**Kick-off: robotic 3D scanning station with rotary table**

An integrator of measuring cells wants a station that scans pressed and welded car parts on the shop floor, where fixed gauges are too slow to change. It fits each station to one customer's site, so fixtures must move from part to part without machining. We make the arm and the table ourselves, 40 stations a year. It is a premium product: measuring quality comes before price.

**The work**
- Parts up to 1.3 × 0.7 m and 300 mm high, scanned on the top and all sides.
- Part and fixture up to 1,000 kg, with the centre of gravity up to 200 mm off the table's axis.
- The arm carries 20 kg at its tool flange, for later sensors.
- Half a turn of the loaded table in 8 s.
- The scanner returns to a taught place within 0.5 mm. A tracker measures where it really is.

**What it must take**
- The integrator's scanner: 2.8 kg, looking square to its mounting axis from 300 mm away. It has a 64 mm spigot, 20 mm long, with four radial M5 threads and a 7 mm cable.
- The tracker, on a floor stand of its own.
- Stop signals from the site's fence and console.

**The site**
- Base within 2.2 × 2.8 m, with two neighbouring sides open for loading.
- Table surface no higher than 800 mm.
- At most 1.5 t, moved in one piece by a fork truck. Its forks are 125 × 50 mm and spread to 1.1 m over their outsides.
- Three-phase 400 V, 5 kW.
- 10 to 40 °C, with dust and oil mist.
- ISO 10218. A trapped person must be freed without mains power.

Processes and suppliers are open.

## Design

## What the brief asks of the axes

Two loads size the station: 20 kg on a stretched arm, and 1,000 kg standing off-centre on the table. The tracker measures the scanner's true position, so the arm needs repeatability, not absolute accuracy. Stock servo motors and reducers can serve.

The scanner looks sideways from its mount. It can reach over the part with that axis level and look down.

## Where the arm stands

The arm stands behind one corner of the table, 1,170 mm across and 1,380 mm back, which is 1,809 mm between axes. Front and left stay open for loading.

A 300 mm part on 235 mm posts, seen from 300 mm, puts the wrist about 350 mm above the shoulder. The upper arm is 790 mm. Elbow to wrist is √(250² + 835²) = 872 mm. The scanner's centre then reaches √(1,662² − 350²) + 150 + 320 = 2,094 mm from the waist, 285 mm past the table's axis. Half a turn brings the other side round.

| Choice | Taken | Alternative | Why it loses |
|---|---|---|---|
| Arm length | 790 + 872 mm | links 15% shorter | reaches only 29 mm past the table's axis, so the two scans hardly overlap |
| Base | one bolted base | two stands on the floor | arm and table must be aligned again after each move |
| Table bearing | 297 mm roller circle | the reducer's own, about 128 mm | roller load from tilting is (297/128)² ≈ 5 times higher |
| Wrist motors | in the forearm, shafts along its side | at the elbow, with shafts one inside another | the shafts fill the bore that the cables need |

## A base that a truck can lift

Housing and pedestal are welded and coated separately, then joined by four M12 screws. The pedestal is also the control cabinet.

From the right, one fork enters a channel under the housing and the other a channel under the pedestal, 860 mm apart. The forks measure 985 mm over their outsides. The centre of gravity is estimated to lie between them.

The table frame's corners sweep a radius of 721 mm. A square pedestal corner would stand at 693 mm and be hit, so it is cut back to 757 mm. The table top passes 24 mm above the pedestal's deck.

## Turning 1,000 kg without two bearings fighting

The slewing ring and the reducer each have their own bearings. Bolted rigidly together, they would force each other. A slender link, 150 mm from the axis, passes on the torque instead. It is stiff along its length and gives sideways and upward.

Part, offset and table make about 182 + 40 + 30 = 252 kg m². Reaching 30°/s in 1 s takes 252 × 0.524 = 132 N m. At the drive's peak of 1,030 N m the link carries 6.9 kN over 12 × 12.7 mm, or 45 MPa.

With all 9.81 kN on one end rail, each side rail sees 1.77 kN m over 40,200 mm³, or 44 MPa. One cross rail then presses on the hub with 9.81 × 820/460 = 17.5 kN. Taken 85 mm out from the ring's spacer, that makes 17,500 × 85/20,900 = 71 MPa in the hub plate.

## Torque at each axis

Continuous torque is motor torque × ratio × efficiency, but no more than the reducer's rating.

| Axis | Ratio | Available, N m | Needed, N m |
|---|---|---|---|
| J1 waist | 119.4 | 812 | acceleration only |
| J2 shoulder | 161 | 1,094 | 1,064, estimate |
| J3 elbow | 164 | 412 | 386, estimate |
| J4 roll, J5 bend | 67.2 | 51 | 20 × 9.81 × 0.2 = 39 |
| J6 flange | 45.2 | 34 | 20 × 9.81 × 0.1 = 20 |
| J7 table | 164 | 412 | 132 |

The wrist figures take the load's centre 100 mm out from the flange, or 100 mm off its axis for J6. Those of J2 and J3 take it at the flange; 100 mm further out adds 20 N m to each. The reducers of J2 and J3 are rated at 1,225 and 412 N m.

J3 sets the ratio of the reducer that it shares with J7. At 141 to 1 its 3.2 N m motor would hold 383 N m, which is 3 to 23 N m too little for 20 kg at full stretch. At 164 to 1 it holds 3.2 × 164 × 0.85 = 446 N m, a tenth more than the 406 N m needed, so the reducer's rating is the limit. At 180°/s the motor turns at 4,920 of its 5,000 rpm.

The upper arm is a closed box about 130 × 68 mm with 9 mm walls. J2's peak of 3,060 N m stresses it to about 30 MPa.

## A wrist with an open middle

The tool cable must turn with J4, J5 and J6, so a 50 mm way runs through all three. Both wrist motors sit to one side in the forearm. Spur pairs and long hypoid pinion shafts carry the drive past the cable, and a mitre pair turns the corner to J6. The hypoid and mitre sets are bought lapped. We hob only the spur gears.

## Materials and processes at 40 a year

Forty sets don't pay for dies, but they do pay for patterns.

| Pieces | Material | Process | What it asks of the shape |
|---|---|---|---|
| Foot, turret, upper arm | cast iron | sand casting, milling | draft, machining stock, supported cores |
| Elbow, forearm, wrist fork and body | aluminium A356 | sand casting, milling | the same, but the wrist body has no core |
| Base walls, decks, doors | steel S235 | laser cutting; walls also bent; all but the doors welded | 4 mm inside radius at the bends, spanner notches beside the feet |
| Table frame | steel S235 | sawn tube, welding | hub seat skimmed after welding |
| Table top | aluminium 6061-T6 | routing, tapping | flat plate |
| Spur gears | 16MnCr5 | hobbing, hardening, grinding | room for the hob to run out |
| Motor covers, forearm lid | PA12 | nylon powder printing | metal sleeves under the screws |
| Seal sleeve, pipes | steel C45 | turning; the sleeve is also ground | stated press bands |

Motors, reducers, bearings, seals, cabinet units, scanner and tracker are bought.

## Cables that survive every joint

The harness rises through a 50 mm pipe in the waist, crosses J2 in a free bail and passes through the upper arm to the elbow's side. A 580 mm loop hangs there. Wrapping to either end of J3's 458° takes about 500 mm. Ten rubber-lined clips grip the harness on both sides of J1 to J4, so no pull reaches a motor's plug. The scanner's cable has a plug at the elbow and runs unclipped from there, with a spare coil; its twisting is to be tested.

## Stopping and freeing

Hard stops stand 2° beyond the limits of J1 and J2. J1's peak puts 2,436/0.17 = 14.3 kN on its stop, about 170 MPa in the horn. A key selects one brake, and a battery opens it while a button is held.

The 24 mm gap over the deck can crush a hand, so the table runs only inside the fence. For teaching in there, the station is to come with a hand-held three-position enabling switch and a key switch for the console; neither is in the model yet. The key puts the enabling switch's two channels in the fence's place in the stop loop, so arm and table move only while it is held. The controller then keeps the scanner to 250 mm/s and the table to 16°/s. That is 235 mm/s at the table's corners, 841 mm out, where the usual 30°/s would make 440 mm/s.

## Assembly and service

1. Weld, coat and join the base, then fit the cabinet.
2. Shim the table's bed, then fit drive, ring, frame, link and top.
3. Build turret and foot together and bolt them to the deck. Add upper arm, elbow with forearm, and wrist unit. The harness is clipped in as the links are built.
4. Close wrist and forearm, and mount the scanner.
5. Close the remaining covers, set up fixtures and tracker, then calibrate.

Each motor comes out with its pinion. With side cover and forearm lid off and all its leads unplugged, the wrist unit comes off with four M6 screws and takes its two motors along. Each of the seven axes has a grease nipple and a vent.

## Check against the brief

| Target | Verdict |
|---|---|
| Part scanned on top and sides | reach met, 285 mm past the axis; hidden areas to be tested on each part |
| 1,000 kg, 200 mm off-centre | frame met, 44 to 71 MPa against S235's yield of 235 MPa; slewing ring to be tested |
| 20 kg at the flange | not shown: at full stretch J3 needs 386 to 406 N m against 412 continuous, and J2 1,064 to 1,084 against 1,094; to be worked out again from the weighed links |
| Half turn in 8 s | met, 7 s with 1 s ramps |
| Return within 0.5 mm | to be tested; from 10 to 40 °C the links grow by about 0.25 + 0.54 = 0.8 mm, so the controller must correct taught places by the tracker |
| Scanner, tracker, site stops | met with a 64 mm bore, a 50 mm way for the 7 mm cable, a separate tracker stand and an inlet for the stop loop; the buyer must still confirm the M5 threads' angles, drawn at 0, 90, 180 and 250° |
| Fixtures moved without machining | met, M8 threads on a 100 mm grid |
| Base 2.2 × 2.8 m, two open sides | met, 1.91 × 2.47 m with bracket and switches; the turning table's corners sweep up to 0.4 m beyond it on the open sides |
| Surface at 800 mm or lower | met, 710 mm |
| 1.5 t, given forks | forks met, 985 mm; mass open: base 860, table 225, arm 250, cabinet units and cables 40 make about 1,375 kg by estimate; to be weighed at the first lift, and floors thinned if it is over |
| 400 V, 5 kW | to be tested: 8.2 kW of motors is installed, but not all pull at once; the draw over a scan is to be worked out, and the controller must stagger the axes if it passes 5 kW |
| 10 to 40 °C, dust and oil mist | missed at the cabinet, whose vents have no filter; arm and temperature to be tested |
| ISO 10218, release without mains | release circuit provided; both switches for teaching to be added, the performance level of stop loop and reduced speeds to be worked out, then all tested |
| Premium cost | not costed |

**Weak spots still open**
- J2 has only 1 to 3% in hand, and J3's reducer 1 to 7%. If the weights come out higher, J2 needs a stronger motor and J3 a larger reducer.
- A full-speed run into the J1 stop is expected to bend its horn, which is then renewed. Whether the bent horn still stops the arm must be worked out from the arm's energy; if not, it must be made deeper.

## A cabinet that lets the mist in

The cabinet must get sealed doors, seams and cable ways, and a closed-circuit cooling unit in place of its vents and fan. The heat to be removed at 40 °C is still to be worked out, and the unit draws on the 5 kW.

The model that follows doesn't have this change yet, and that holds up its release.

design.py (build123d, millimetres) builds the pieces and their assembly, and ends with product, the parts list, where each made piece names the folder of its shop programs. Its other words: bodies: what moves as one, the first standing still; joins: how the copies of a body hold; joints: a tree, each at 0 in the pose drawn; couples: gears, screws, belts and cables; cables: drawn only; order: each copy with the way it comes from, and how far; show: about six seconds of the product at work; beside: lies by the product; carries: the load of its use; yearly: how many are made in a year; spec: the ratings, loads, sizes and flows of such a product; drives: what moves each axis; tools: tool points with their payload; tolerances: datums, sizes and fits that matter, by piece. Part 1 of 6:

FILE: design.py
"""Robotic 3D scanning station: a 20 kg six-axis arm and a rotary table on one welded base."""

import math
from functools import cache
from typing import NamedTuple

from build123d import *


# ---------------------------------------------------------------- axes and pose
ARM_X, ARM_Y = 1170, 1380  # J1 from the table's axis
J2_OUT, J2_UP, UPPER_ARM, J4_UP, FOREARM, FLANGE = 150, 525, 790, 250, 835, 100
Q1, Q2, Q3, Q4, Q5, Q6, Q7 = -61, 62, 42, 0, 70, 26, -42  # from the upright pose; J3 counts upward from square

# ---------------------------------------------------------------- base
SKIN, BEND_R, PLATE = 3.04, 4, 12.7  # walls, their inside radius, floors
SKIRT, FLOOR_Z = 8, 80  # lower edge of the walls, underside of the floors
FLOOR_TOP = FLOOR_Z + PLATE
LEFT, FRONT, NOSE, RIGHT, HOUSING_BACK, HOUSING_H = -440, -440, 560, 1380, 380, 510
PEDESTAL_LEFT, PEDESTAL_FRONT, PEDESTAL_H, ARM_DECK = 500, 480, 670, 19.05
PEDESTAL_BACK = 1950
PEDESTAL_CLIP, JOINT_LEFT = 90, 640  # the corner that the table frame sweeps past, and where the halves meet
FORK_W, FORK_H, FORK_L, CHANNEL_T = 290, 75, 800, 4.76
FORKS_FRONT = (-210, 175)
# From the right, the lifting channel and the pedestal's first channel take the whole station, and the pedestal's two take it alone.
FORKS_SIDE, FORKS_SIDE_END = (1050, 1400), 510
LIFT_Y, LIFT_X, LIFT_W = 190, (330, 1075), FORK_W / math.sqrt(2)  # under the housing, entered through its slanted wall
FORK_COVER, FORK_COVER_PITCH = (320, 86), 240  # closes a fork's opening once the station stands
TUBE, TUBE_WALL, TUBE_R = 76.2, 4.76, 8  # inner frame
HOUSING_POSTS = [(x, y) for x in (-152, 152) for y in (-152, 152)]
PEDESTAL_POSTS = [(x, y) for x in (1020, 1330) for y in (1130, 1630)]
HOUSING_FEET = [(-390, -390), (-390, 330), (1330, 430), (520, -380), (390, 330)]  # the fourth is set before the base is put down, the others by spanner
PEDESTAL_FEET = [(x, y) for x in (550, 1330) for y in (620, 1890)]
SPANNER_NOTCH = 60  # in the walls beside the feet
BRACKET_T, BRACKET_R, BRACKET_H, BRACKET_OUT, BRACKET_Y = 6.35, 8, 150, 90, (-350, 290)
BRACKET_SLOT_Y, BRACKET_SLOT_Z, BRACKET_CORNER = (-230, 170), (80, 130), 25  # the slots follow the levelling
DOOR_T, DOOR_LAP, DOOR_H, DOOR_Z = 1.9, 22, 500, 370  # service doors
WIDE_DOOR, NARROW_DOOR = (1004, 784), (1681, 474)  # middle (y) and width
DOOR_VENTS, DOOR_GRIP = (900, 500), (1205, 500)  # in the wide door (y, z)
WALL_GRIPS = [(1170, 500), (1170, 290)]  # in the back wall (x, z)
DOOR_GRIP_SIZE, WALL_GRIP_SIZE = (130, 140, 40), (130, 90, 40)  # opening and depth
HANGER, HANGER_HOLE, KEYHOLE_LIFT = (4.5, 8), 5.4, 8  # the doors hang on studs: neck and head
CLINCH_HOLE, CLINCH_SHANK, CLINCH_BODY = 6.4, 2.2, (8.7, 2)  # self-clinching nuts M5 in the walls
HATCH, HATCH_Z = (320, 300), 300  # to the table's motor, in the housing's back wall
PANEL_X, PANEL_T, PANEL_Y = 975, 6.35, (560, 1850)  # mounting plate of the controller
DUCT_D, DUCT_AT = 60, (800, 250)  # cable way between the halves of the base (x, z)
DECK_DUCT, PANEL_DUCT = (ARM_X, 1760), (1760, 570)
DECK_PLUG_AT, DECK_PLUG_D = (750, 905), 40  # a spare cable way
BACKING_X = 950  # where the plate ends that takes the joint's screws inside the pedestal
PANEL_EARTHS, HOUSING_EARTHS = [(1440, 130 + 40 * k) for k in range(5)], [(0, 300), (-35, 300)]  # (y, z) and (x, y)
LUG_T, LUG_REACH, LUG_H = 1, 9, 12  # angled ring terminals of the earth leads
FAN_AT, FAN_SIZE, FAN_PITCH = (760, 480), 120, 105  # in the back wall (x, z)
INLETS = [(620, 160), (700, 160), (780, 160), (860, 160)]  # mains, tracker, console and stop loop (x, z)
INLET_GLAND, TOOL_GLAND = (20, 25, 27, 13, 26, 6), (12, 15, 21, 7, 18, 5)  # thread, spanner, height, cable; nut's spanner and height
SWITCH_X, SWITCH_Z = (880, 600, 740), 610  # stop button, main switch and brake release, on the back wall, which faces away from the table
TABLE_BATTERY_AT = (1350, 500)  # on the mounting plate (y, z)

# ---------------------------------------------------------------- table
TABLE_L, TABLE_W, TABLE_T, TABLE_CORNER, GRID = 1500, 800, 15.88, 25, 100
RAIL_W, RAIL_H, RAIL_WALL, RAIL_R = 50.8, 101.6, 6.35, 9.5
FRAME_X, FRAME_Y, CROSS_X = 590, 350, 230  # centre lines of the rails
SEAT_D, SEAT_T, SEAT_CUP, SEAT_CIRCLE = 208, 38, 170, 190
HUB_L, HUB_W, HUB_T, HUB_BORE, HUB_SKIM = 520, 384, 19.05, 206, (392, 1)  # the skim is taken after welding
SPACER_SQUARE, SPACER_T, SPACER_STEP, SPACER_RELIEF = 390, 24.5, 5, (304, 1)  # the machined bed of slewing ring and drive; its seat reaches past the ring's chamfer
PAD, PAD_PITCH = (60, 26), 35  # shims under the bed's corners, chosen so that the deck doesn't bend it
RING_PLAY = 0.3  # of the slewing ring in its milled seat; the torque link takes it up
RACE_SPACER_D, RACE_SPACER_T = 290, 1.9  # lifts the hub clear of the outer race
# One slender link hands the reducer's torque to the hub. It is stiff along itself and gives sideways and upward, so the two bearings need no common axis.
LINK_HUB, LINK_T, LINK_W = (60, 118), 12.7, 12
LINK_R, LINK_ARM, LINK_PAD_Y, LINK_WINDOW = 150, 33.75, -155, 24  # its distance from the axis; the angle of its arm, which lies round a hub screw's head
SPACER_Z = HOUSING_H + SKIN
SLEW_Z = SPACER_Z + SPACER_T - SPACER_STEP
SEAT_Z = SLEW_Z - SPACER_RELIEF[1] + SEAT_T
POST_D, POST_H, TALL_POST_H, POST_FOOT = 44.45, 235, 290, (130, 50, 12)
MAGNET_D, MAGNET_T = 40, 8  # pot magnets hold the part on the posts
POSTS, TALL_POST = [(-650, 50), (-50, 50), (550, 50)], (350, 350)
TARGETS = [(-700, -150), (-200, -250), (200, -250), (600, -150), (700, 250), (-700, 250)]
BEAM_X, BEAM_W, BEAM_H = (-690, 575), 70, 118


class Motor(NamedTuple):
    """AC servo motor with holding brake and absolute encoder."""
    frame: float
    pilot: float
    circle: float
    screw: int
    flange: float
    shaft: float
    shaft_l: float
    key: float
    end_screw: int
    stator_l: float
    brake_l: float
    encoder_l: float
    torque: float


class Reducer(NamedTuple):
    """Cycloidal reducer with its own main bearings."""
    rim: float
    body: float
    body_l: float
    carrier: float
    rim_circle: float
    rim_screws: int
    rim_screw: int
    out_circle: float
    out_screws: int
    out_screw: int
    motor: Motor
    ratio: int


class Ring(NamedTuple):
    """Sealed crossed roller ring with screw holes in both races."""
    bore: float
    outer: float
    width: float
    pitch: float
    roller: float
    holes: int
    inner_circle: float
    outer_circle: float
    screw: int
    edge: float = 0.5


class Clip(NamedTuple):
    """Rubber-lined P-clip, DIN 3016: its bundle, and that bundle's axis from the screw and over the seat."""
    d: float
    reach: float
    up: float


LARGE_CLIP, CLIP, SMALL_CLIP = Clip(44, 28, 24.3), Clip(30, 20, 17.3), Clip(17, 16, 10.8)
CLIP_T, CLIP_W = 0.8, 12
MOTOR_SOCKETS, SOCKET_THREAD, PLUG_UP, PLUG_L = {"Power": 23, "Encoder": 17}, 8, 17, 45  # M23 and M17; the angled plug's outlet, over the socket's mouth and along the lead
LARGE_MOTOR = Motor(130, 110, 145, 8, 12, 24, 45, 8, 8, 135, 42, 35, 8.0)
MEDIUM_MOTOR = Motor(100, 95, 115, 6, 10, 19, 40, 6, 6, 100, 32, 28, 3.2)
SMALL_MOTOR = Motor(60, 50, 70, 5, 7, 14, 30, 5, 5, 72, 30, 24, 1.27)
LARGE_REDUCER = Reducer(221, 186, 45, 160, 204, 16, 8, 130, 12, 12, LARGE_MOTOR, 161)
SMALL_REDUCER = Reducer(159, 133, 36, 118, 146, 16, 6, 90, 9, 10, MEDIUM_MOTOR, 164)
RIM_T, CARRIER_H, MOTOR_BACK = 20, 26, 85  # from a reducer's mounting face: rim, output face, motor flange
SLEWING_RING = Ring(210, 380, 40, 297, 16, 16, 240, 350, 12, 2)
J4_RING = Ring(80, 165, 22, 124, 8.8, 10, 97, 148, 5)
J5_RING = Ring(55, 120, 15, 85, 6, 8, 65, 105, 5)
J6_RING = Ring(70, 86, 8, 78, 3, 0, 0, 0, 0)
THRUST_BEARING, NEEDLE_CUP = (10, 34, 20), (18, 24, 16)  # bore, outside and width: ZKLN1034 and HK1816 of the hypoid pinions
TAPER_BEARING, TAPER_CUP = (20, 42, 15), 12  # 32004 X of the J6 idler, and the width of its cup
SHIM, RING_SHIM = 0.46, 0.5  # cut shims and DIN 988 rings; the thickness is chosen to each pair's backlash and contact pattern
SHAFT_SHOULDER, END_GAP, SLIP = 3.5, 0.5, 0.02  # a motor shaft's shoulder; gears overhang their shafts' ends, and slide on
NIP = 0.4  # a clamped bearing ring stands so far out of its seat, which is more than its width's tolerance
WAIST_WASHER, PINION_WASHER, IDLER_WASHER = (32, 8), (19, 5), (26, 8)  # clamp the gears: diameter, screw
RACE_TOP_Z = SLEW_Z + SLEWING_RING.width
HUB_Z = RACE_TOP_Z + RACE_SPACER_T - HUB_SKIM[1]
FRAME_Z = HUB_Z + HUB_T
TABLE_Z = FRAME_Z + RAIL_H + TABLE_T

# ---------------------------------------------------------------- foot and turret
DRAFT, STOCK = 1.5, 3  # of the sand castings
FOOT_SQUARE, FOOT_PLATE, FOOT_BOLTS, FOOT_H, FOOT_R, FOOT_WALL, FOOT_CEILING = 343, 22, 300, 230, (163, 139), 13, 195
BOX_X, BOX_W, BOX_H, BOX_CEILING, WINDOW, WINDOW_Z = -180, 164, 206, 170, (112, 124), 108  # connector box
CONNECTOR_PLATE, CONNECTORS, CONNECTOR_SHELLS = (146, 160), [(-34, -29), (32, -26)], (38, 32)  # power and signal
BOARD, BOARD_HOLES, BOARD_GAP, BOARD_T, BOARD_AT = (96, 56), (86, 46), 12, 1.6, (0, 28)
BOARD_PLUGS, BATTERY_PADS = {"brake in": (-35, 0), "brake out": (-8, 0), "backup": (40, -12)}, (22, 16)
WAIST_D, WAIST_PILOT, WAIST_CARRIER, WAIST_RATIO = 245, 199, 176, 36.75  # hollow reducer of J1
WAIST_CIRCLES = (140, 222, 88)  # screws of carrier, case and centre gear
WAIST_Z, TURRET_Z, GEAR_Z, MOTOR_PAD_Z = FOOT_H - 4, 290, 306, 350
TURRET_R, TURRET_NOSE, TURRET_TOP, DRUM_R = 152, (98, 116), 340, 116
WAIST_MODULE, CENTRE_TEETH, WAIST_PINION_TEETH, CENTRE_W, CENTRE_BORE = 2, 78, 24, 18, 72
J1_MOTOR_Y = WAIST_MODULE * (CENTRE_TEETH + WAIST_PINION_TEETH) / 2
PIPE_D, PIPE_BORE, PIPE_L, PIPE_HEAD, PIPE_HEAD_L = 60, 50, 136, 70, 12  # cable pipes of J1 and J4
PRESS, BEARING_PRESS, PILOT_PLAY = 0.05, 0.01, 0.08  # interference of pressed seats and bearing rings; play of pilots
CUP_PRESS = 0.03  # a drawn cup is held by its press alone; in light alloy its seat is R6
ALLOY_PRESS = 0.1  # the J4 cable pipe is held by its press alone, in a cover that grows away from it when warm
COVER_WALL = 3
COVER_SLEEVE = (5, 7, 6)  # takes the screw's force off the nylon: screw, diameter, length
SHOULDER_COVER = [(-80, 368, 26), (168, 368, 35), (246, 442, 40), (246, 614, 50), (-80, 626, 35)]  # x, z, corner radius
SHOULDER_COVER_Y, SHOULDER_COVER_EDGE = 226, 22
COVER_CREASE = [(260, 525), (125, 525, 25), (75, 420, 25), (-95, 420), (-95, 350), (260, 350)]  # the side steps in below this line
HOOD = [(-80, 362, 8), (30, 362, 8), (30, 556, 30), (66, 618, 8), (-80, 624, 35)]
HOOD_Y, HOOD_LUG = -66, (118, -25)  # the lug's angle and y on the turret's drum
HOOD_WAY, HOOD_GROMMET = (-33, 392), (50, 42)  # x and z; hole and bore
FOOT_CLIP, TURRET_CLIP, CLIP_SPACER = (-92, 106), (-15, -118), (15, 35)  # x and z of a boss under the ceiling; x and y on the deck, and its spacer
MOTOR_CLIPS = [(66, 430), (88, 432)]  # for the leads of J1 and of J2, beside the J2 motor (x, z)
J1_LIMITS, J2_LIMITS, OVERRUN = (-170, 170), (-100, 160), 2  # the stops lie so far beyond the controller's limits
J1_PIN, J1_PIN_SUNK, J1_PIN_R = (25, 50), 36, 170  # hardened pull dowel ISO 8735 under the turret's nose
J1_STOP_X, J1_STOP_Z, J1_STOP_W, J1_STOP_BASE, J1_STOP_PITCH = (-188, -144), (203, 287), 144, 25, 100  # on the connector box
J2_STOP_R, J2_STOP_Z = (114, 195), 344  # the plate's inner and outer edge about J2, and its lower edge
RIM_HOLES = (-107, -70)  # tapped in the turret's rim, for a dress pack

# ---------------------------------------------------------------- upper arm and elbow
SIDE_Y = -MOTOR_BACK  # mounting faces of the J2 and J3 reducers
CARRIER_Y = SIDE_Y - CARRIER_H
ARM_PAD_Y, ARM_IN, ARM_PARTING, ARM_OUT = CARRIER_Y + 4, -110, -117, -195
ARM_HUBS, ARM_HALF, ARM_DISHES = (124, 83), (68, 60), (104, 63)  # hub radii, half widths and dishes, shoulder and elbow
ARM_WALL, ARM_BOX_Z = 9, (125, 700)  # the closed box between the hubs
CHANNEL_HALF, CHANNEL_FLOOR, HUB_FLOOR = 44, -178, -133  # the harness lies outside the box, under the cover
BUFFER_AT, J2_BUFFER = (-25, 175), (40, 16, 26)
PLUG_Z, PLUG_D, PRINT_Z, PRINT_D = (280, 450), 25, (235, 560), 40  # the box's core stands in these holes; the latter are under the cover
ARM_COVER_Z, ARM_COVER_T, ARM_COVER_R, ARM_COVER_HAT = (115, 700), 1.52, 1.5, (33, 26)
COVER_TAB_Z, COVER_TAB_L, COVER_EDGE = (200, 600), 70, (42, 54)  # the brim's half width between the tabs and at them
ARM_CLIP_Z, CLIP_PAD = (150, 400, 605), 3
ARM_WAY_Z, ARM_GROMMET = 655, (60, 48)  # the harness goes through the box to the elbow's side: place; hole and bore
DRUM_CLIP, J3_FACE_CLIP = (237, -25), (-27, 61, 50)  # angle and y on the elbow's drum; x, z and the leads' angle beside the J3 motor
NECK_HOLES, NECK_PLUG_AT = [(78, 68), (78, 93)], (80, 124)  # tapped for a dress pack: open on the neck's right, closed by a screw on its left
ELBOW_R, BARREL_R, BARREL_X, BARREL_ROOM, BARREL_MOUTH = 88, 92, (66, 180), 134, 130
ELBOW_NECK = [(-50, 60, 14), (60, -30, 14), (96, 40, 30), (96, 210, 10), (30, 165, 60), (4, 104, 40)]  # its back runs into the barrel at a flat angle, so that the rear cover's room doesn't notch its flanks
NECK_SIDES = (68, 60)  # right and left
NECK_POCKETS = [(51, 126, 52), (51, 135, 34)]  # right and left: x, z and height; a web stays between them
J4_PAD_Z, J4_HOUSING_T, MOTOR_PLATE_T, J4_NOSE, J4_NOSE_L = 156, 45, 17, 34, 24
J4_FLANGE_Z = J4_PAD_Z - J4_HOUSING_T - MOTOR_PLATE_T
J4_GEAR_D, J4_GEAR_T, HYPOID_PINION = 126, 12, 15  # the thickness counts the shim; the pinion's tips pass its needle cup
J4_WEB = (108, 3)  # diameter and depth of the recess that keeps the screws' heads under the pinion's tips
J4_GEAR_X = BARREL_X[1] - J4_RING.width - J4_GEAR_T
J4_SHAFT = (J4_GEAR_X - HYPOID_PINION / 2 - 0.5, 22)  # hypoid offset 22
J4_BOX, J4_BOX_Y, J4_BOX_R = (72, 112), 2, 9
J4_COVER_Z = -69
NECK_D, NECK_X, SEAL_RING_L = 110, 204, 20
TRACK_D, TRACK_L, J4_PROUD = 115, 22, 3  # the seal's sleeve on the neck; the bearing stands out of the barrel and centres the seal ring
BARREL_FACE_X = BARREL_X[1] - J4_PROUD
ELBOW_COVER = [(x, z, 22) for x, z in ((-74, -52), (-40, -88), (40, -88), (74, -52), (74, 66), (44, 100), (-44, 100), (-74, 66))]
ELBOW_COVER_Y, ELBOW_COVER_EDGE = 168, 14
ELBOW_NOTCHES = [(-62, -70, 54, 75), (-36, 92, 40, 24), (68, -48, 30, 48)]  # the harness comes in, and goes on to the J4 bore and the J4 motor (x, z, width, depth)
ELBOW_BOSSES = [(10, 70), (10, 125)]  # on the cover's top (x, y)

# ---------------------------------------------------------------- forearm and wrist
# x along the forearm, y from right to left, half height, fullness right and left
FOREARM_ROWS = [(174, -61, 61, 61, 2, 2), (204, -61, 62, 61, 2, 2), (245, -62, 69, 63, 2.1, 2.3), (300, -63, 89, 68, 2.5, 3),
                (370, -64, 110, 73, 2.9, 3.8), (440, -64, 117, 74, 3, 4), (520, -64, 117, 74, 3, 4), (605, -64, 117, 74, 3, 4)]
FOREARM_WALL, SEAM_X, FORK_BLOCK_X = 6, 598, 650
ROOM_X, ROOM_FLARE = NECK_X + 4, (80, 30)  # the room opens from the neck as a cone, so that the wall thickens into the shoulder: diameter and half angle
FORK_X = SEAM_X + MOTOR_PLATE_T
CHEEK_Y, GUARD_Y, CAP_Y, CAP_D, CAP_T, GEAR_ROOM = 52, -52, 104, 116, 11, 96
LID_X, LID, LID_WINDOW, LID_PITCH = 437, (274, 80), (164, 60), (210, 36)  # over the wrist motors' plugs: middle, recess, opening, screws
PASSAGE, PASSAGE_Y = 50, -4  # tool cable way
FOREARM_CLIP = (378, 67)  # x and y of a boss on the left wall, across from the lid's opening
WRIST_MODULE, WRIST_PINION_TEETH, WRIST_WHEEL_TEETH = 1, 27, 33  # spur pairs of J4, J5 and J6
SPUR_CENTRES = WRIST_MODULE * (WRIST_PINION_TEETH + WRIST_WHEEL_TEETH) / 2
SPUR_ROOM, BACKLASH = 20 + NIP, 0.05  # depth of the gear pockets; each wheel's teeth are so much thin
PINION_WAY, WHEEL_ROOM = 32, 38
DOWEL, DOWEL_L, J4_DOWEL_L = 6, 32, 20  # of the motor plates
RETAINER, RETAINER_T, EAR_REACH, EAR_D = (23, 37), 4.76, 23, 15  # clamps a thrust bearing's outer ring; its screws take 2.5 N m
RETAINER_TURN = {"J4": 0, "J5": 65, "J6": 65}
J4_MOTOR = (J4_SHAFT[0], J4_SHAFT[1] - SPUR_CENTRES)
J5_GEAR_Y, HYPOID_T, TOOTH_ROOM = CHEEK_Y + J5_RING.width, 10, 5  # the pinions are staggered, so that each clears the other axis's ring
SHAFT_Y, SHAFT_Z, MOTOR_Z = J5_GEAR_Y + HYPOID_T + HYPOID_PINION / 2 + 0.5, 23, 31
WRIST_SHAFTS = [(SHAFT_Y, SHAFT_Z), (SHAFT_Y + TOOTH_ROOM, -SHAFT_Z)]
J6_GEAR_Y = WRIST_SHAFTS[1][0] + HYPOID_PINION / 2 + 0.5
WRIST_MOTORS = [(y - math.sqrt(SPUR_CENTRES ** 2 - (MOTOR_Z - SHAFT_Z) ** 2), math.copysign(MOTOR_Z, z)) for y, z in WRIST_SHAFTS]
SHORT_SHAFT, LONG_SHAFT = (84, 108), (178, 214)  # hypoid shafts from the motor flange: end of the needle cup, tip
HYPOID_RATIOS = {"J4": 55, "J5": 55, "J6": 37}
WRIST_R, WRIST_X, WRIST_CHEEK, CHEEK_D = 51, (19, 78), (26, 45), 104
BEVEL_MODULE, BEVEL_TEETH, BEVEL_W, BEVEL_BACK = 2, 38, 9, 42.5  # mitre pair of J6; its back from the axes' crossing
BEVEL_ROOM, BEVEL_FLOORS = 81, (29, 29.5)  # the closed room of that pair, and where its two bores end
IDLER_HUB, IDLER_HUB_Y, IDLER_HUB_CIRCLE = (105, 50), (43, 73), 91  # flange and nose; ends; screws
J5_SEAL = (IDLER_HUB[0], J5_RING.outer, 7)  # in the mouth of the bearing's seat; it runs on the hub's flange
IDLER_SPACER, IDLER_END, IDLER_KEY = (20.3, 27, 3), 99, (6, 20)  # the spacer is ground to the bearings' preload
WRIST_PIPE, X_RING, X_RING_X = (55, 21, 58), 2.62, 50  # takes the tool cable through the bevel room: diameter and ends; its seal
J6_BEARING_X, J6_CAP_L, J6_SEAL, TOOL_PILOT, TOOL_CIRCLE = 72, 14, (75, 85, 7), 62, 56
CLAMP_CIRCLE, CLAMP_X = 62, (76, 76.5)  # flange and bevel stay apart, so that their screws squeeze the race

# ---------------------------------------------------------------- scanner and tracker
ADAPTER_X, ADAPTER_D, ADAPTER_BORE, ADAPTER_SCREW_X = (95, 200), (70, 74), 64, 190
SCANNER_SCREW_ANGLES = (0, 90, 180, 250)  # one stands off the square, so that the scanner goes on one way only
SCANNER_X, CAGE_R, STRUT_D, POD_D, POD_H = 320, 112, 13, 70, 20
# directions of the target pods: across, toward the part, toward the flange
PODS = [(0, 1, 0.1), (0.6, 0.5, 0.68), (-0.6, 0.5, 0.68), (0.93, 0.3, -0.2), (-0.93, 0.3, -0.2), (0.8, -0.48, 0.38), (-0.8, -0.48, 0.38),
        (0, -0.75, 0.66), (0, 0.42, -0.9), (0.52, -0.5, -0.7), (-0.52, -0.5, -0.7)]
STRUTS = [(0, 1), (0, 2), (1, 2), (0, 3), (0, 4), (1, 3), (2, 4), (1, 5), (2, 6), (3, 5), (4, 6), (5, 7), (6, 7), (5, 9), (6, 10), (3, 9), (4, 10),
          (8, 9), (8, 10), (9, 10)]
CAMERA_X, CAMERA_Y, CAMERA_Z = 60, 78, -56
TRIPOD_AT, TRACKER_Z, TRACKER_L, TRACKER_TURN = (-1660, 1600), 2670, 960, 42
LEG_TOP, LEG_SPREAD, LEG_TURN = 1340, 530, 5
TRACKER_TILT, TILT_DROP = 38, 80  # it looks down at the table; the head's pivot lies under the bar

# ---------------------------------------------------------------- screws: pitch, tap drill, clearance hole, counterbore, head
THREADS = {3: (0.5, 2.5, 3.4, 6.5, 5.5), 4: (0.7, 3.3, 4.5, 8, 7), 5: (0.8, 4.2, 5.5, 9.5, 8.5), 6: (1, 5, 6.6, 11, 10), 8: (1.25, 6.8, 9, 15, 13),
           10: (1.5, 8.5, 11, 18, 16), 12: (1.75, 10.2, 13.5, 20, 18), 16: (2, 14, 17.5, 26, 24)}
LEAD_IN, DRILL_POINT = 0.5, 140


# ================================================================ features
def facing(way, x=0.0, y=0.0, z=0.0):
    """The plane through a point that looks along an axis."""
    normal = {"X": Vector(1, 0, 0), "Y": Vector(0, 1, 0), "Z": Vector(0, 0, 1)}[way[1]] * (1 if way[0] == "+" else -1)
    return Plane(origin=(x, y, z), x_dir=(0, 1, 0) if way[1] == "X" else (1, 0, 0), z_dir=normal)


def ring_of(diameter, count, first=0.0):
    return [(diameter / 2 * math.cos(a), diameter / 2 * math.sin(a)) for a in (math.radians(first + 360 * k / count) for k in range(count))]


def corners(across, along, centre=(0, 0)):
    return [(centre[0] + u * across / 2, centre[1] + v * along / 2) for u, v in ((1, 1), (-1, 1), (-1, -1), (1, -1))]


def motor_holes(motor, *centres):
    return [(x + u, y + v) for x, y in centres or [(0, 0)] for u, v in ring_of(motor.circle, 4, 45)]


class Holes(NamedTuple):
    """A pattern of holes sunk into a plane. Kinds: drilled, tapped, reamed."""
    name: str
    plane: Plane
    spots: list
    d: float
    depth: float
    kind: str = "drilled"
    through: bool = True
    head: float = 0
    sink: float = 0

    @property
    def drill(self):
        return THREADS[self.d][1] if self.kind == "tapped" else round(self.d, 1) - 0.3 - 0.2 * (self.d > 13) if self.kind == "reamed" else self.d

    @property
    def drill_depth(self):
        return self.depth if self.through or self.kind == "drilled" else self.depth + (3 * THREADS[self.d][0] if self.kind == "tapped" else 1.5)

    def profile(self):
        mouth = [(0, 0), (self.head / 2, 0), (self.head / 2, -self.sink), (self.d / 2, -self.sink)] if self.head else [(0, 0), (self.d / 2, 0)]
        if self.through:
            return [*mouth, (self.d / 2, -self.depth), (0, -self.depth)]
        r, end = self.drill / 2, -self.drill_depth
        step = [(r, -self.depth), (r, end)] if self.kind != "drilled" else []
        return [*mouth, (self.d / 2, -self.depth), *step, (0, end - r / math.tan(math.radians(DRILL_POINT / 2)))]


class Bore(NamedTuple):
    """A round pocket sunk into a plane; a seat has a lead-in."""
    name: str
    plane: Plane
    d: float
    depth: float
    seat: bool = True
    spots: list = [(0, 0)]

    def profile(self):
        mouth = [(self.d / 2 + LEAD_IN, 0), (self.d / 2, -LEAD_IN)] if self.seat else [(self.d / 2, 0)]
        return [(0, 0), *mouth, (self.d / 2, -self.depth), (0, -self.depth)]


def tapped(name, plane, spots, size, depth, through=False):
    return Holes(name, plane, spots, size, depth, "tapped", through)


def clearance(name, plane, spots, size, depth, sink=0.0):
    return Holes(name, plane, spots, THREADS[size][2], depth, head=THREADS[size][3] if sink else 0, sink=sink)


def sleeved(name, plane, spots, depth):
    """Holes in a nylon cover, each with a seat for a sleeve at its far end."""
    screw, d, length = COVER_SLEEVE
    return Holes(name, plane, spots, d, depth, head=2 * screw + 1 if depth > length else 0, sink=depth - length)


def on_drum(radius, angle, y, x=0, z=0):
    """The plane that touches a cast drum about Y, whose draft narrows it toward -y."""
    out, lean = Vector(1, 0, 0).rotate(Axis.Y, -angle), math.tan(math.radians(DRAFT))
    return Plane(origin=Vector(x, y, z) + out * (radius + y * lean), x_dir=out.rotate(Axis.Y, -90), z_dir=out - Vector(0, lean, 0))


def radial(radius, angle, z):
    """The plane that touches a cylinder about Z."""
    out = Vector(1, 0, 0).rotate(Axis.Z, angle)
    return Plane(origin=out * radius + Vector(0, 0, z), x_dir=(0, 0, 1), z_dir=out)


def eased(points):
    """An outline of (u, v) corners; a third number chamfers that corner."""
    out = []
    for before, point, after in zip(points[-1:] + points[:-1], points, points[1:] + points[:1]):
        here = Vector(*point[:2])
        near = [here + (Vector(*p[:2]) - here).normalized() * point[2] for p in (before, after)] if len(point) > 2 else [here]
        out += [(p.X, p.Y) for p in near]
    return out


def turned(profile, plane=Plane.XY):
    """The solid that an (r, z) outline sweeps about the plane's normal."""
    with BuildPart() as solid:
        with BuildSketch(Plane.XZ):
            with BuildLine():
                Polyline(*eased(profile), close=True)
            make_face()
        revolve(axis=Axis.Z)
    return solid.part if plane is Plane.XY else solid.part.moved(plane.location)


def tube(bore, outer, z0, z1):
    return [(bore / 2, z0), (outer / 2, z0), (outer / 2, z1), (bore / 2, z1)]


def rod(a, b, d):
    run = Vector(b) - Vector(a)
    return Solid.make_cylinder(d / 2, run.length, Plane(origin=a, z_dir=run))


def block(x0, x1, y0, y1, z0, z1):
    return Solid.make_box(x1 - x0, y1 - y0, z1 - z0, Plane(origin=(x0, y0, z0)))


def outline(points):
    """A face through (u, v) corners; a third number rounds that corner."""
    with BuildSketch() as face:
        with BuildLine():
            Polyline(*[p[:2] for p in points], close=True)
        make_face()
        for u, v, radius in (p for p in points if len(p) > 2):
            fillet(face.vertices().sort_by_distance((u, v, 0))[0], radius)
    shape = face.sketch.face()
    return shape if shape.normal_at().Z > 0 else -shape


def disc(radius, u=0.0, v=0.0):
    return Face(Wire.make_circle(radius, Plane(origin=(u, v, 0))))


def prism(face, plane, height, taper=0.0, edge=0.0):
    """A flat face laid on a plane and drawn along its normal, with draft and a round edge at its far end."""
    with BuildPart() as solid:
        extrude(face.moved(plane.location), amount=height, dir=plane.z_dir, taper=taper)
        if edge:
            fillet(solid.faces().sort_by(Axis(plane.origin, plane.z_dir))[-1].edges(), edge)
    return solid.part


def drafted(face, plane, above, below, edges=(0, 0)):
    """A face on the parting plane, drawn to both sides with draft."""
    with BuildPart() as solid:
        add(prism(face, plane, above, DRAFT, edges[0]))
        add(mirror(prism(face, plane, below, DRAFT, edges[1]), about=plane, mode=Mode.PRIVATE))
    return solid.part


def blend(builder, radius, where=lambda edge: True):
    """Fillets the seam that the last body has made with the casting."""
    fillet(builder.edges(Select.NEW).filter_by(where), radius)


def cut(*features):
    """Sinks holes and bores into the part that is being built."""
    for feature in features:
        tool = turned(feature.profile())
        with Locations(*[feature.plane.location * Pos(u, v) for u, v in feature.spots]):
            add(tool, mode=Mode.SUBTRACT)


def turned_piece(profile, *features):
    with BuildPart() as piece:
        add(turned(profile))
        cut(*features)
    return piece.part


class Folded(NamedTuple):
    """A strip bent along a path on a plane; the metal lies left of the path and runs from low to high along the normal."""
    plane: Plane
    path: list
    thickness: float
    radius: float
    low: float
    high: float

    def turns(self):
        heading = [math.degrees(math.atan2(b[1] - a[1], b[0] - a[0])) for a, b in zip(self.path, self.path[1:])]
        return [(b - a + 180) % 360 - 180 for a, b in zip(heading, heading[1:])]

    def solid(self):
        ways = [(Vector(*b) - Vector(*a)).normalized() for a, b in zip(self.path, self.path[1:])]
        left = [Vector(-w.Y, w.X) * self.thickness for w in ways]
        shifts = [left[0], *((a + b) / (1 + a.dot(b) / self.thickness ** 2) for a, b in zip(left, left[1:])), left[-1]]
        radii = [(self.radius + self.thickness, self.radius)[:: 1 if turn > 0 else -1] for turn in self.turns()]
        near = [(*p, *r) for p, r in zip(self.path, [(), *((r[0],) for r in radii), ()])]
        far = [(p[0] + s.X, p[1] + s.Y, *r) for p, s, r in zip(self.path, shifts, [(), *((r[1],) for r in radii), ()])]
        return prism(outline(near + far[::-1]), self.plane.offset(self.low), self.high - self.low)


def spur_outline(module, teeth):
    """Involute teeth of 20 degrees, the first on +X."""
    pitch, pressure = module * teeth / 2, math.radians(20)
    base, tip, root = pitch * math.cos(pressure), pitch + module, pitch - 1.25 * module
    involute = lambda r: math.tan(a := math.acos(min(base / r, 1))) - a
    half = lambda r: (math.pi / 2 - BACKLASH / module) / teeth + involute(pitch) - involute(r)
    start = max(base, root)
    with BuildSketch() as wheel:
        with BuildLine():
            for k in range(teeth):
                at = lambda r, turn: (r * math.cos(2 * math.pi * k / teeth + turn), r * math.sin(2 * math.pi * k / teeth + turn))
                for side in (-1, 1):
                    ThreePointArc(*[at(r, side * half(r)) for r in (start, (start + tip) / 2, tip)])
                    if root < base:
                        Line(at(root, side * half(base)), at(base, side * half(base)))
                ThreePointArc(at(tip, -half(tip)), at(tip, 0), at(tip, half(tip)))
                ThreePointArc(at(root, half(start)), at(root, math.pi / teeth), at(root, 2 * math.pi / teeth - half(start)))
        make_face()
    return wheel.sketch.face()


def mitre_point(cone, out, turn=0.0):
    """A point of a mitre gear on +Z, at this distance from the apex, so many modules out of the pitch cone."""
    reach = BEVEL_MODULE * BEVEL_TEETH / math.sqrt(2)
    r, z = ((cone + side * out * BEVEL_MODULE * cone / reach) / math.sqrt(2) for side in (1, -1))
    return Vector(r * math.cos(turn), r * math.sin(turn), z)


def mitre_gap(cone):
    """The gap between two teeth, about +X; its flanks are those of the virtual spur gear."""
    pitch, pressure = BEVEL_TEETH / math.sqrt(2), math.radians(20)
    involute = lambda r: math.tan(a := math.acos(pitch * math.cos(pressure) / r)) - a
    half = lambda out: (math.pi / 2 + 2 * BACKLASH / BEVEL_MODULE) / BEVEL_TEETH + math.sqrt(2) * (involute(pitch + out) - involute(pitch))
    flanks = [[mitre_point(cone, out, side * half(out)) for out in (-1.25, 0, 1.3)] for side in (1, -1)]
    return Wire([*(Edge.make_three_point_arc(*flank) for flank in flanks), *(Edge.make_line(flanks[0][k], flanks[1][k]) for k in (0, 2))])


def keyway_depth(shaft, key):
    """From the axis to the floor of the hub's keyway, DIN 6885."""
    return shaft / 2 + {3: 1.4, 5: 2.3, 6: 2.8, 8: 3.3}[key]


def keyway(shaft, key, z0, z1):
    return block(0, keyway_depth(shaft, key), -key / 2, key / 2, z0, z1)


def key_solid(shaft, key, length, z):
    """A round-ended parallel key in its seat on +X, its middle at z."""
    top = keyway_depth(shaft, key) - 0.2
    with BuildPart() as solid:
        with BuildSketch(facing("+X", top - min(key, 7), 0, z)):
            SlotOverall(length, key, rotation=90)
        extrude(amount=min(key, 7))
    return solid.part


# ================================================================ frames of the links
FOOT_FRAME = Pos(ARM_X, ARM_Y, PEDESTAL_H) * Rot(0, 0, -90)
TURRET = FOOT_FRAME * Rot(0, 0, Q1)
UPPER = TURRET * Pos(J2_OUT, 0, J2_UP) * Rot(0, Q2, 0)
ELBOW = UPPER * Pos(0, 0, UPPER_ARM) * Rot(0, -Q3, 0)
FORE = ELBOW * Pos(0, 0, J4_UP) * Rot(Q4, 0, 0)
WRIST = FORE * Pos(FOREARM, 0, 0) * Rot(0, Q5, 0)
TOOL = WRIST * Rot(Q6, 0, 0)
SCANNER = TOOL * Pos(SCANNER_X, 0, 0) * Rot(0, -90, 0)
TABLE = Rot(0, 0, Q7)
TRIPOD_HEAD = Pos(*TRIPOD_AT, TRACKER_Z - TILT_DROP) * Rot(0, 0, TRACKER_TURN)
TRACKER = TRIPOD_HEAD * Pos(0, 0, TILT_DROP) * Rot(TRACKER_TILT, 0, 0)
ALONG_X, ALONG_Y = facing("+X").location, facing("+Y").location


# ================================================================ base
DIAGONAL_END, SLANT = FRONT + RIGHT - NOSE, SKIN * math.tan(math.radians(22.5))
HOUSING_PLAN = [(LEFT, FRONT), (NOSE, FRONT), (RIGHT, DIAGONAL_END), (RIGHT, PEDESTAL_FRONT), (JOINT_LEFT, PEDESTAL_FRONT), (JOINT_LEFT, HOUSING_BACK), (LEFT, HOUSING_BACK)]
PEDESTAL_PLAN = [(RIGHT, PEDESTAL_FRONT), (RIGHT, PEDESTAL_BACK), (PEDESTAL_LEFT, PEDESTAL_BACK), (PEDESTAL_LEFT, PEDESTAL_FRONT + PEDESTAL_CLIP), (PEDESTAL_LEFT + PEDESTAL_CLIP, PEDESTAL_FRONT)]
HOUSING_FRONT = Folded(Plane.XY, HOUSING_PLAN[:4], SKIN, BEND_R, SKIRT, HOUSING_H - PLATE)
HOUSING_SIDE = Folded(Plane.XY, [*HOUSING_PLAN[4:], (LEFT, FRONT + SKIN)], SKIN, BEND_R, SKIRT, HOUSING_H - PLATE)
PEDESTAL_SHELL = Folded(Plane.XY, [(JOINT_LEFT, PEDESTAL_FRONT), *PEDESTAL_PLAN[:2]], SKIN, BEND_R, SKIRT, PEDESTAL_H - ARM_DECK)
DOOR_FRAME = Folded(Plane.XY, [(RIGHT - SKIN, PEDESTAL_BACK), *PEDESTAL_PLAN[2:], (JOINT_LEFT, PEDESTAL_FRONT)], SKIN, BEND_R, SKIRT, PEDESTAL_H - ARM_DECK)
FORK_CHANNEL, LIFTING_CHANNEL = (Folded(facing("-Y"), [(half, SKIRT + 6), (half, FLOOR_Z), (-half, FLOOR_Z), (-half, SKIRT + 6)], CHANNEL_T, 5, -length, 0)
                                 for half, length in ((FORK_W / 2 + CHANNEL_T, FORK_L), (LIFT_W / 2 + CHANNEL_T, LIFT_X[1] - LIFT_X[0])))
ANCHOR_BRACKET = Folded(facing("-Y"), [(LEFT - BRACKET_OUT, 0), (LEFT, 0), (LEFT, BRACKET_H)], BRACKET_T, BRACKET_R, -BRACKET_Y[1], -BRACKET_Y[0])

FLOOR_MIDDLE = FLOOR_Z + PLATE / 2
BRACKET_SPOTS = [(y, -FLOOR_MIDDLE) for y in BRACKET_SLOT_Y]  # into the floor's edge
BRACKET_HOLES = clearance("Bracket screws", facing("-X", LEFT - BRACKET_T), BRACKET_SPOTS, 6, BRACKET_T + SKIN)
BRACKET_TAPS = tapped("Bracket screws", facing("-X", LEFT + SKIN), BRACKET_SPOTS, 6, 13)
ANCHOR_HOLES = Holes("Floor anchors", facing("+Z", z=BRACKET_T), [(LEFT - 60, y) for y in (-100, 220)], 14, BRACKET_T)
JOINT_SPOTS = [(x, -z) for x in (690, 910) for z in (150, 440)]
JOINT_HOLES = clearance("Base joint", facing("+Y", y=PEDESTAL_FRONT + SKIN + PLATE), JOINT_SPOTS, 12, SKIN + PLATE)
JOINT_TAPS = tapped("Base joint", facing("+Y", y=PEDESTAL_FRONT), JOINT_SPOTS, 12, PLATE, True)
DUCT = Holes("Cable way", facing("-Y", y=PEDESTAL_FRONT - PLATE), [DUCT_AT], DUCT_D, 2 * PLATE + SKIN)
# On the walls' outer faces, at the floor: where the first fork goes in and where the second comes out
FORK_OPENINGS = [Plane(origin=(NOSE + LIFT_Y - FRONT, LIFT_Y, 0), x_dir=(1, 1, 0), z_dir=(1, -1, 0)), Plane(origin=(PEDESTAL_LEFT, FORKS_SIDE[0], 0), x_dir=(0, -1, 0), z_dir=(-1, 0, 0))]
FORK_COVER_SPOTS = [(side * FORK_COVER_PITCH / 2, FLOOR_MIDDLE) for side in (-1, 1)]
FORK_COVER_SCREWS = clearance("Cover screws", Plane.XY.offset(DOOR_T), FORK_COVER_SPOTS, 6, DOOR_T)
FORK_WALL_HOLES = [clearance("Fork cover screws", plane, FORK_COVER_SPOTS, 6, SKIN) for plane in FORK_OPENINGS]
FORK_FLOOR_TAPS = [tapped("Fork cover screws", plane.offset(-SKIN), FORK_COVER_SPOTS, 6, 13) for plane in FORK_OPENINGS]
BACK_WALL = facing("+Y", y=PEDESTAL_BACK)
SWITCH_HOLES = Holes("Clinch nuts", BACK_WALL, [(x + side * 30, -SWITCH_Z) for x in SWITCH_X for side in (-1, 1)], CLINCH_HOLE, SKIN)
SWITCH_WAYS = Holes("Switch leads", BACK_WALL, [(x, -SWITCH_Z) for x in SWITCH_X], 40, SKIN)
WALL_GRIP_PLANES = [facing("+Y", x, PEDESTAL_BACK, z) for x, z in WALL_GRIPS]
DOOR_GRIP_PLANE = facing("-X", PEDESTAL_LEFT - DOOR_T, *DOOR_GRIP)
FAN_HOLES = clearance("Fan screws", BACK_WALL, corners(FAN_PITCH, FAN_PITCH, (FAN_AT[0], -FAN_AT[1])), 4, SKIN)
INLET_HOLES = Holes("Cable glands", BACK_WALL, [(x, -z) for x, z in INLETS], INLET_GLAND[0] + 0.4, SKIN)
SLEW_SPOTS, SEAT_SPOTS = ring_of(SLEWING_RING.outer_circle, SLEWING_RING.holes), ring_of(SEAT_CIRCLE, 12)
PAD_PLACES = [Pos(x, y) * Rot(0, 0, -45 if x * y > 0 else 45) for x, y in HOUSING_POSTS]
PAD_SCREWS = clearance("Bed screws", Plane.XY.offset(SKIN), [(-PAD_PITCH / 2, 0), (PAD_PITCH / 2, 0)], 12, SKIN)
HOUSING_DECK_TAPS = tapped("Ring spacer", facing("+Z", z=HOUSING_H), [tuple((at * Pos(*spot)).position)[:2] for at in PAD_PLACES for spot in PAD_SCREWS.spots], 12, PLATE, True)
HOUSING_EARTH_TAPS = tapped("Earth screws", facing("+Z", z=FLOOR_TOP), HOUSING_EARTHS, 6, PLATE, True)
ARM_DECK_TAPS = tapped("Arm foot", facing("+Z", z=PEDESTAL_H), corners(FOOT_BOLTS, FOOT_BOLTS, (ARM_X, ARM_Y)), 16, ARM_DECK, True)
HOUSING_FOOT_HOLES = clearance("Levelling feet", facing("+Z", z=FLOOR_TOP), HOUSING_FEET, 16, PLATE)
PEDESTAL_FOOT_HOLES = HOUSING_FOOT_HOLES._replace(spots=PEDESTAL_FEET)

# Units on the mounting plate: width, height, depth and the places (y, z) of their middles
CABINET = {"Servo amplifier": ((340, 300, 170), [(790, 420)]), "Table amplifier": ((70, 190, 170), [(1030, 470)]), "Robot controller": ((170, 260, 130), [(1200, 440)]),
           "Power supply": ((110, 125, 130), [(1030, 210)]), "Contactor": ((55, 85, 95), [(1560, 230), (1640, 230)]), "Safety relay": ((45, 100, 110), [(1560, 500)]),
           "Scanner interface": ((220, 90, 200), [(1230, 190)]), "Braking resistor": ((60, 240, 40), [(1760, 330)]), "Release battery": ((100, 130, 110), [(1655, 430)])}
EAR, EAR_T = 10, 4
CABINET_SPOTS = [(y, -z + side * (size[1] / 2 + EAR)) for size, places in CABINET.values() for y, z in places for side in (-1, 1)]
PANEL_TAPS = tapped("Cabinet units", facing("-X", PANEL_X), CABINET_SPOTS, 6, PANEL_T, True)
PANEL_EARTH_TAPS = tapped("Earth screws", PANEL_TAPS.plane, [(y, -z) for y, z in PANEL_EARTHS], 6, PANEL_T, True)
PANEL_BATTERY_TAPS = tapped("Battery case", PANEL_TAPS.plane, [(TABLE_BATTERY_AT[0] + side * 30, -TABLE_BATTERY_AT[1]) for side in (-1, 1)], 3, PANEL_T, True)
PANEL_WAY = Holes("Cable way", PANEL_TAPS.plane, [(PANEL_DUCT[0], -PANEL_DUCT[1])], DUCT_D, PANEL_T)


class Door(NamedTuple):
    """A panel that hangs on two studs and is screwed on; the plane lies on the wall's outer face, at the middle of the opening."""
    plane: Plane
    width: float
    height: float

    def opening(self):
        return prism(outline([(u, v, 15) for u, v in corners(self.width, self.height)]), self.plane, -SKIN)

    def screws(self):
        return clearance("Door screws", self.plane.offset(DOOR_T), corners(self.width + DOOR_LAP, self.height - 80), 5, DOOR_T)

    def nuts(self):
        return Holes("Clinch nuts", self.plane, self.screws().spots, CLINCH_HOLE, SKIN)

    def hangers(self):
        return Holes("Hanger studs", self.plane, [(side * (self.width / 2 - 40), -(self.height + DOOR_LAP) / 2) for side in (-1, 1)], HANGER_HOLE, SKIN)

    def stud(self):
        return Holes("Earth stud", self.plane.offset(DOOR_T), [(0, self.height / 2 - 25)], 6, DOOR_T)


DOORS = {"Wide door": Door(facing("-X", PEDESTAL_LEFT, WIDE_DOOR[0], DOOR_Z), WIDE_DOOR[1], DOOR_H), "Narrow door": Door(facing("-X", PEDESTAL_LEFT, NARROW_DOOR[0], DOOR_Z), NARROW_DOOR[1], DOOR_H),
         "Hatch": Door(facing("+Y", 0, HOUSING_BACK, HATCH_Z), *HATCH)}


def skirt_notches(plane, places, width=SPANNER_NOTCH):
    with BuildSketch() as notches:
        with Locations(*[(place, 0) for place in places]):
            RectangleRounded(width, 2 * FORK_H, 10)
    return prism(notches.sketch, plane, 2 * SKIN)


def vent_slots(plane, u, v, length, rows):
    with BuildSketch() as slots:
        with Locations((u, v)):
            with GridLocations(0, 12, 1, rows):
                SlotOverall(length, 6)
    return prism(slots.sketch, plane, 2 * SKIN)


def grip_opening(plane, size):
    return prism(outline([(u, v, 12) for u, v in corners(*size[:2])]), plane, -SKIN)


def recessed_grip(size, wall):
    """A pocket that snaps into a wall from z = 0 down."""
    wide, high, deep = size
    with BuildPart() as grip:
        with BuildSketch():
            RectangleRounded(wide + 10, high + 10, 17)
        extrude(amount=1.5)
        with BuildSketch():
            RectangleRounded(wide - 0.2, high - 0.2, 11.9)
        extrude(amount=-deep)
        for side in (-1, 1):
            edge = side * (high / 2 - 0.1)
            add(prism(outline([(edge, -wall), (edge + side * 0.6, -wall), (edge, -wall - 5)]), facing("+X", -15), 30))
        with BuildSketch(Plane.XY.offset(1.5)):
            RectangleRounded(wide - 3.2, high - 3.2, 10.4)
        extrude(amount=-deep, mode=Mode.SUBTRACT)
    return grip.part


def make_housing_front():
    with BuildPart() as wall:
        add(HOUSING_FRONT.solid())
        add(skirt_notches(facing("-Y", y=FRONT + SKIN), FORKS_FRONT, FORK_W), mode=Mode.SUBTRACT)
        add(skirt_notches(facing("+X", RIGHT - SKIN), [HOUSING_FEET[2][1]]), mode=Mode.SUBTRACT)
        add(skirt_notches(FORK_OPENINGS[0].offset(-SKIN), [0], FORK_W), mode=Mode.SUBTRACT)
        cut(FORK_WALL_HOLES[0])
    return wall.part

def make_housing_side():
    with BuildPart() as wall:
        add(HOUSING_SIDE.solid())
        add(skirt_notches(facing("+X", LEFT), [HOUSING_FEET[0][1]]), mode=Mode.SUBTRACT)
        add(skirt_notches(facing("-Y", y=HOUSING_BACK), [HOUSING_FEET[k][0] for k in (1, 4)]), mode=Mode.SUBTRACT)
        add(DOORS["Hatch"].opening(), mode=Mode.SUBTRACT)
        cut(BRACKET_HOLES, DOORS["Hatch"].nuts(), DOORS["Hatch"].hangers())
    return wall.part


def make_housing_deck():
    with BuildPart() as deck:
        with BuildSketch(Plane.XY.offset(HOUSING_H - PLATE)):
            add(outline([(x, y, BEND_R + SKIN) if k in (1, 2, 6) else (x, y) for k, (x, y) in enumerate(HOUSING_PLAN)]))
            Circle(SEAT_CUP / 2 + 3, mode=Mode.SUBTRACT)
        extrude(amount=PLATE)
        cut(HOUSING_DECK_TAPS)
    return deck.part


def make_housing_floor():
    back = PEDESTAL_FRONT - PLATE
    with BuildPart() as floor:
        with BuildSketch(Plane.XY.offset(FLOOR_Z)):
            add(outline([(LEFT + SKIN, FRONT + SKIN, 8), (NOSE - SLANT, FRONT + SKIN, 8), (RIGHT - SKIN, DIAGONAL_END + SLANT, 8), (RIGHT - SKIN, back),
                         (JOINT_LEFT + SKIN, back), (JOINT_LEFT + SKIN, HOUSING_BACK - SKIN), (LEFT + SKIN, HOUSING_BACK - SKIN, 8)]))
        extrude(amount=PLATE)
        cut(HOUSING_FOOT_HOLES, BRACKET_TAPS, HOUSING_EARTH_TAPS, FORK_FLOOR_TAPS[0])
    return floor.part


def make_joint_plate():
    with BuildPart() as plate:
        add(block(JOINT_LEFT + SKIN, RIGHT - SKIN, PEDESTAL_FRONT - PLATE, PEDESTAL_FRONT, FLOOR_Z, HOUSING_H - PLATE))
        cut(JOINT_TAPS, DUCT)
    return plate.part


def make_joint_backing():
    with BuildPart() as plate:
        add(block(JOINT_LEFT + SKIN, BACKING_X, PEDESTAL_FRONT + SKIN, PEDESTAL_FRONT + SKIN + PLATE, FLOOR_TOP, PEDESTAL_H - ARM_DECK))
        cut(JOINT_HOLES, DUCT)
    return plate.part


def make_fork_channel():
    with BuildPart() as channel:
        add(FORK_CHANNEL.solid())
    return channel.part


def make_lifting_channel():
    with BuildPart() as channel:
        add(LIFTING_CHANNEL.solid())
    return channel.part


def make_fork_cover():
    with BuildPart() as cover:
        with BuildSketch():
            with Locations((0, SKIRT + FORK_COVER[1] / 2)):
                RectangleRounded(*FORK_COVER, 4)
        extrude(amount=DOOR_T)
        cut(FORK_COVER_SCREWS)
    return cover.part


def make_anchor_bracket():
    low, high = BRACKET_SLOT_Z
    with BuildPart() as bracket:
        add(ANCHOR_BRACKET.solid())
        fillet(bracket.edges().filter_by(Axis.X).group_by(Axis.Z)[-1], BRACKET_CORNER)
        chamfer(bracket.edges().filter_by(Axis.Z).group_by(Axis.X)[0], BRACKET_CORNER)
        with BuildSketch(facing("+X", LEFT - BRACKET_T, 0, (low + high) / 2)):
            with Locations(*[(y, 0) for y in BRACKET_SLOT_Y]):
                SlotCenterToCenter(high - low, BRACKET_HOLES.d, rotation=90)
        extrude(amount=BRACKET_T, mode=Mode.SUBTRACT)
        cut(ANCHOR_HOLES)
    return bracket.part


def frame_post(length):
    with BuildPart() as post:
        with BuildSketch():
            RectangleRounded(TUBE, TUBE, TUBE_R)
            RectangleRounded(TUBE - 2 * TUBE_WALL, TUBE - 2 * TUBE_WALL, TUBE_R - TUBE_WALL, mode=Mode.SUBTRACT)
        extrude(amount=length)
        cut(POST_VENT)
    return post.part


POST_VENT = Holes("Weld vent", facing("+X", TUBE / 2), [(0, 40)], 6, TUBE_WALL)
HOUSING_POST_L, PEDESTAL_POST_L = HOUSING_H - PLATE - FLOOR_TOP, PEDESTAL_H - ARM_DECK - FLOOR_TOP


def make_housing_post():
    return frame_post(HOUSING_POST_L)


def make_pedestal_post():
    return frame_post(PEDESTAL_POST_L)


def make_pedestal_shell():
    with BuildPart() as wall:
        add(PEDESTAL_SHELL.solid())
        add(skirt_notches(facing("+X", RIGHT - SKIN), FORKS_SIDE, FORK_W), mode=Mode.SUBTRACT)
        add(skirt_notches(facing("+X", RIGHT - SKIN), [PEDESTAL_FEET[2][1]]), mode=Mode.SUBTRACT)
        cut(JOINT_HOLES, DUCT)
    return wall.part


def make_door_frame():
    with BuildPart() as wall:
        add(DOOR_FRAME.solid())
        for door in (DOORS["Wide door"], DOORS["Narrow door"]):
            add(door.opening(), mode=Mode.SUBTRACT)
            cut(door.nuts(), door.hangers())
        add(skirt_notches(facing("+X", PEDESTAL_LEFT), [PEDESTAL_FEET[0][1]]), mode=Mode.SUBTRACT)
        add(skirt_notches(facing("-Y", y=PEDESTAL_BACK), [x for x, _ in PEDESTAL_FEET[1::2]]), mode=Mode.SUBTRACT)
        add(skirt_notches(FORK_OPENINGS[1].offset(-SKIN), [0], FORK_W), mode=Mode.SUBTRACT)
        add(vent_slots(facing("-Y", y=PEDESTAL_BACK), *FAN_AT, 88, 8), mode=Mode.SUBTRACT)
        add([grip_opening(plane, WALL_GRIP_SIZE) for plane in WALL_GRIP_PLANES], mode=Mode.SUBTRACT)
        cut(SWITCH_HOLES, SWITCH_WAYS, FAN_HOLES, INLET_HOLES, FORK_WALL_HOLES[1])
    return wall.part


def make_pedestal_deck():
    with BuildPart() as deck:
        with BuildSketch(Plane.XY.offset(PEDESTAL_H - ARM_DECK)):
            add(outline([(x, y) if k == 1 else (x, y, BEND_R + SKIN) for k, (x, y) in enumerate(PEDESTAL_PLAN)]))
            with Locations(DECK_DUCT):
                Circle(DUCT_D / 2, mode=Mode.SUBTRACT)
            with Locations(DECK_PLUG_AT):
                Circle(DECK_PLUG_D / 2, mode=Mode.SUBTRACT)
        extrude(amount=ARM_DECK)
        cut(ARM_DECK_TAPS)
    return deck.part


def make_pedestal_floor():
    with BuildPart() as floor:
        with BuildSketch(Plane.XY.offset(FLOOR_Z)):
            inward = [(-SKIN, SKIN), (-SKIN, -SKIN), (SKIN, -SKIN), (SKIN, SLANT), (SLANT, SKIN)]
            add(outline([(x + u, y + v, 8) for (x, y), (u, v) in zip(PEDESTAL_PLAN, inward)]))
        extrude(amount=PLATE)
        cut(PEDESTAL_FOOT_HOLES, FORK_FLOOR_TAPS[1])
    return floor.part


def make_mounting_plate():
    with BuildPart() as plate:
        add(block(PANEL_X, PANEL_X + PANEL_T, *PANEL_Y, FLOOR_TOP, PEDESTAL_H - ARM_DECK))
        cut(PANEL_TAPS, PANEL_EARTH_TAPS, PANEL_BATTERY_TAPS, PANEL_WAY)
    return plate.part


def service_door(door, vents=None, grip=None):
    neck, head = HANGER
    with BuildPart() as sheet:
        with BuildSketch(door.plane):
            RectangleRounded(door.width + 2 * DOOR_LAP, door.height + 2 * DOOR_LAP, 8)
            for u, v in door.hangers().spots:  # keyholes
                with Locations((u, v + KEYHOLE_LIFT / 2 + 0.25)):
                    SlotCenterToCenter(KEYHOLE_LIFT, neck + 0.5, rotation=90, mode=Mode.SUBTRACT)
                with Locations((u, v + KEYHOLE_LIFT)):
                    Circle(head / 2 + 0.75, mode=Mode.SUBTRACT)
        extrude(amount=DOOR_T)
        for side in (-1, 1) if vents else ():
            add(vent_slots(door.plane, vents[0] + side * 50, vents[1], 70, 11), mode=Mode.SUBTRACT)
        if grip:
            add(grip_opening(grip, DOOR_GRIP_SIZE), mode=Mode.SUBTRACT)
        cut(door.screws(), door.stud())
    return sheet.part


def make_wide_door():
    return service_door(DOORS["Wide door"], (DOOR_VENTS[0] - WIDE_DOOR[0], DOOR_Z - DOOR_VENTS[1]), DOOR_GRIP_PLANE)


def make_narrow_door():
    return service_door(DOORS["Narrow door"])


def make_hatch():
    return service_door(DOORS["Hatch"], (0, 0))


def make_door_hanger():
    """Clinched into the wall, which lies below z = 0."""
    shank, (neck, head), gap = HANGER_HOLE / 2 + 0.04, HANGER, DOOR_T + 0.4
    return turned([(0, -SKIN), (shank, -SKIN), (shank, 0), (neck / 2, 0), (neck / 2, gap), (head / 2, gap), (head / 2, gap + 1.5, 0.6), (0, gap + 1.5)])


def make_clinch_nut():
    """The sheet flows into the knurl of its shank, which points down."""
    shank, (d, high) = CLINCH_HOLE / 2 + 0.04, CLINCH_BODY
    return turned([(2.5, -CLINCH_SHANK), (shank, -CLINCH_SHANK), (shank, 0), (d / 2, 0), (d / 2, high, 0.3), (2.5, high)])


def make_earth_stud():
    return turned([(0, 0), (3, 0), (3, 12, 0.6), (0, 12)])


def make_earth_lug():
    with BuildPart() as lug:
        with BuildSketch():
            add(hull_of_circles(5.5, LUG_REACH, 2.75))
            Circle(3.2, mode=Mode.SUBTRACT)
        extrude(amount=LUG_T)
        add(rod((LUG_REACH, 0, LUG_T), (LUG_REACH, 0, LUG_H), 5))
    return lug.part


def cable_gland(thread, spanner, high, cable, *_):
    """Body, seal and dome nut as one; the thread points down."""
    bore = cable / 2 + 0.2
    with BuildPart() as gland:
        add(turned([(bore, -11), (thread / 2, -11, 0.7), (thread / 2, 0), (0.48 * spanner, 0), (0.48 * spanner, 0.75 * high), (bore + 1.2, high), (bore, high)]))
        for low, top in ((0, 0.24), (0.28, 0.64)):
            add(hexagon_nut(thread, spanner, (top - low) * high).moved(Pos(0, 0, low * high)))
    return gland.part
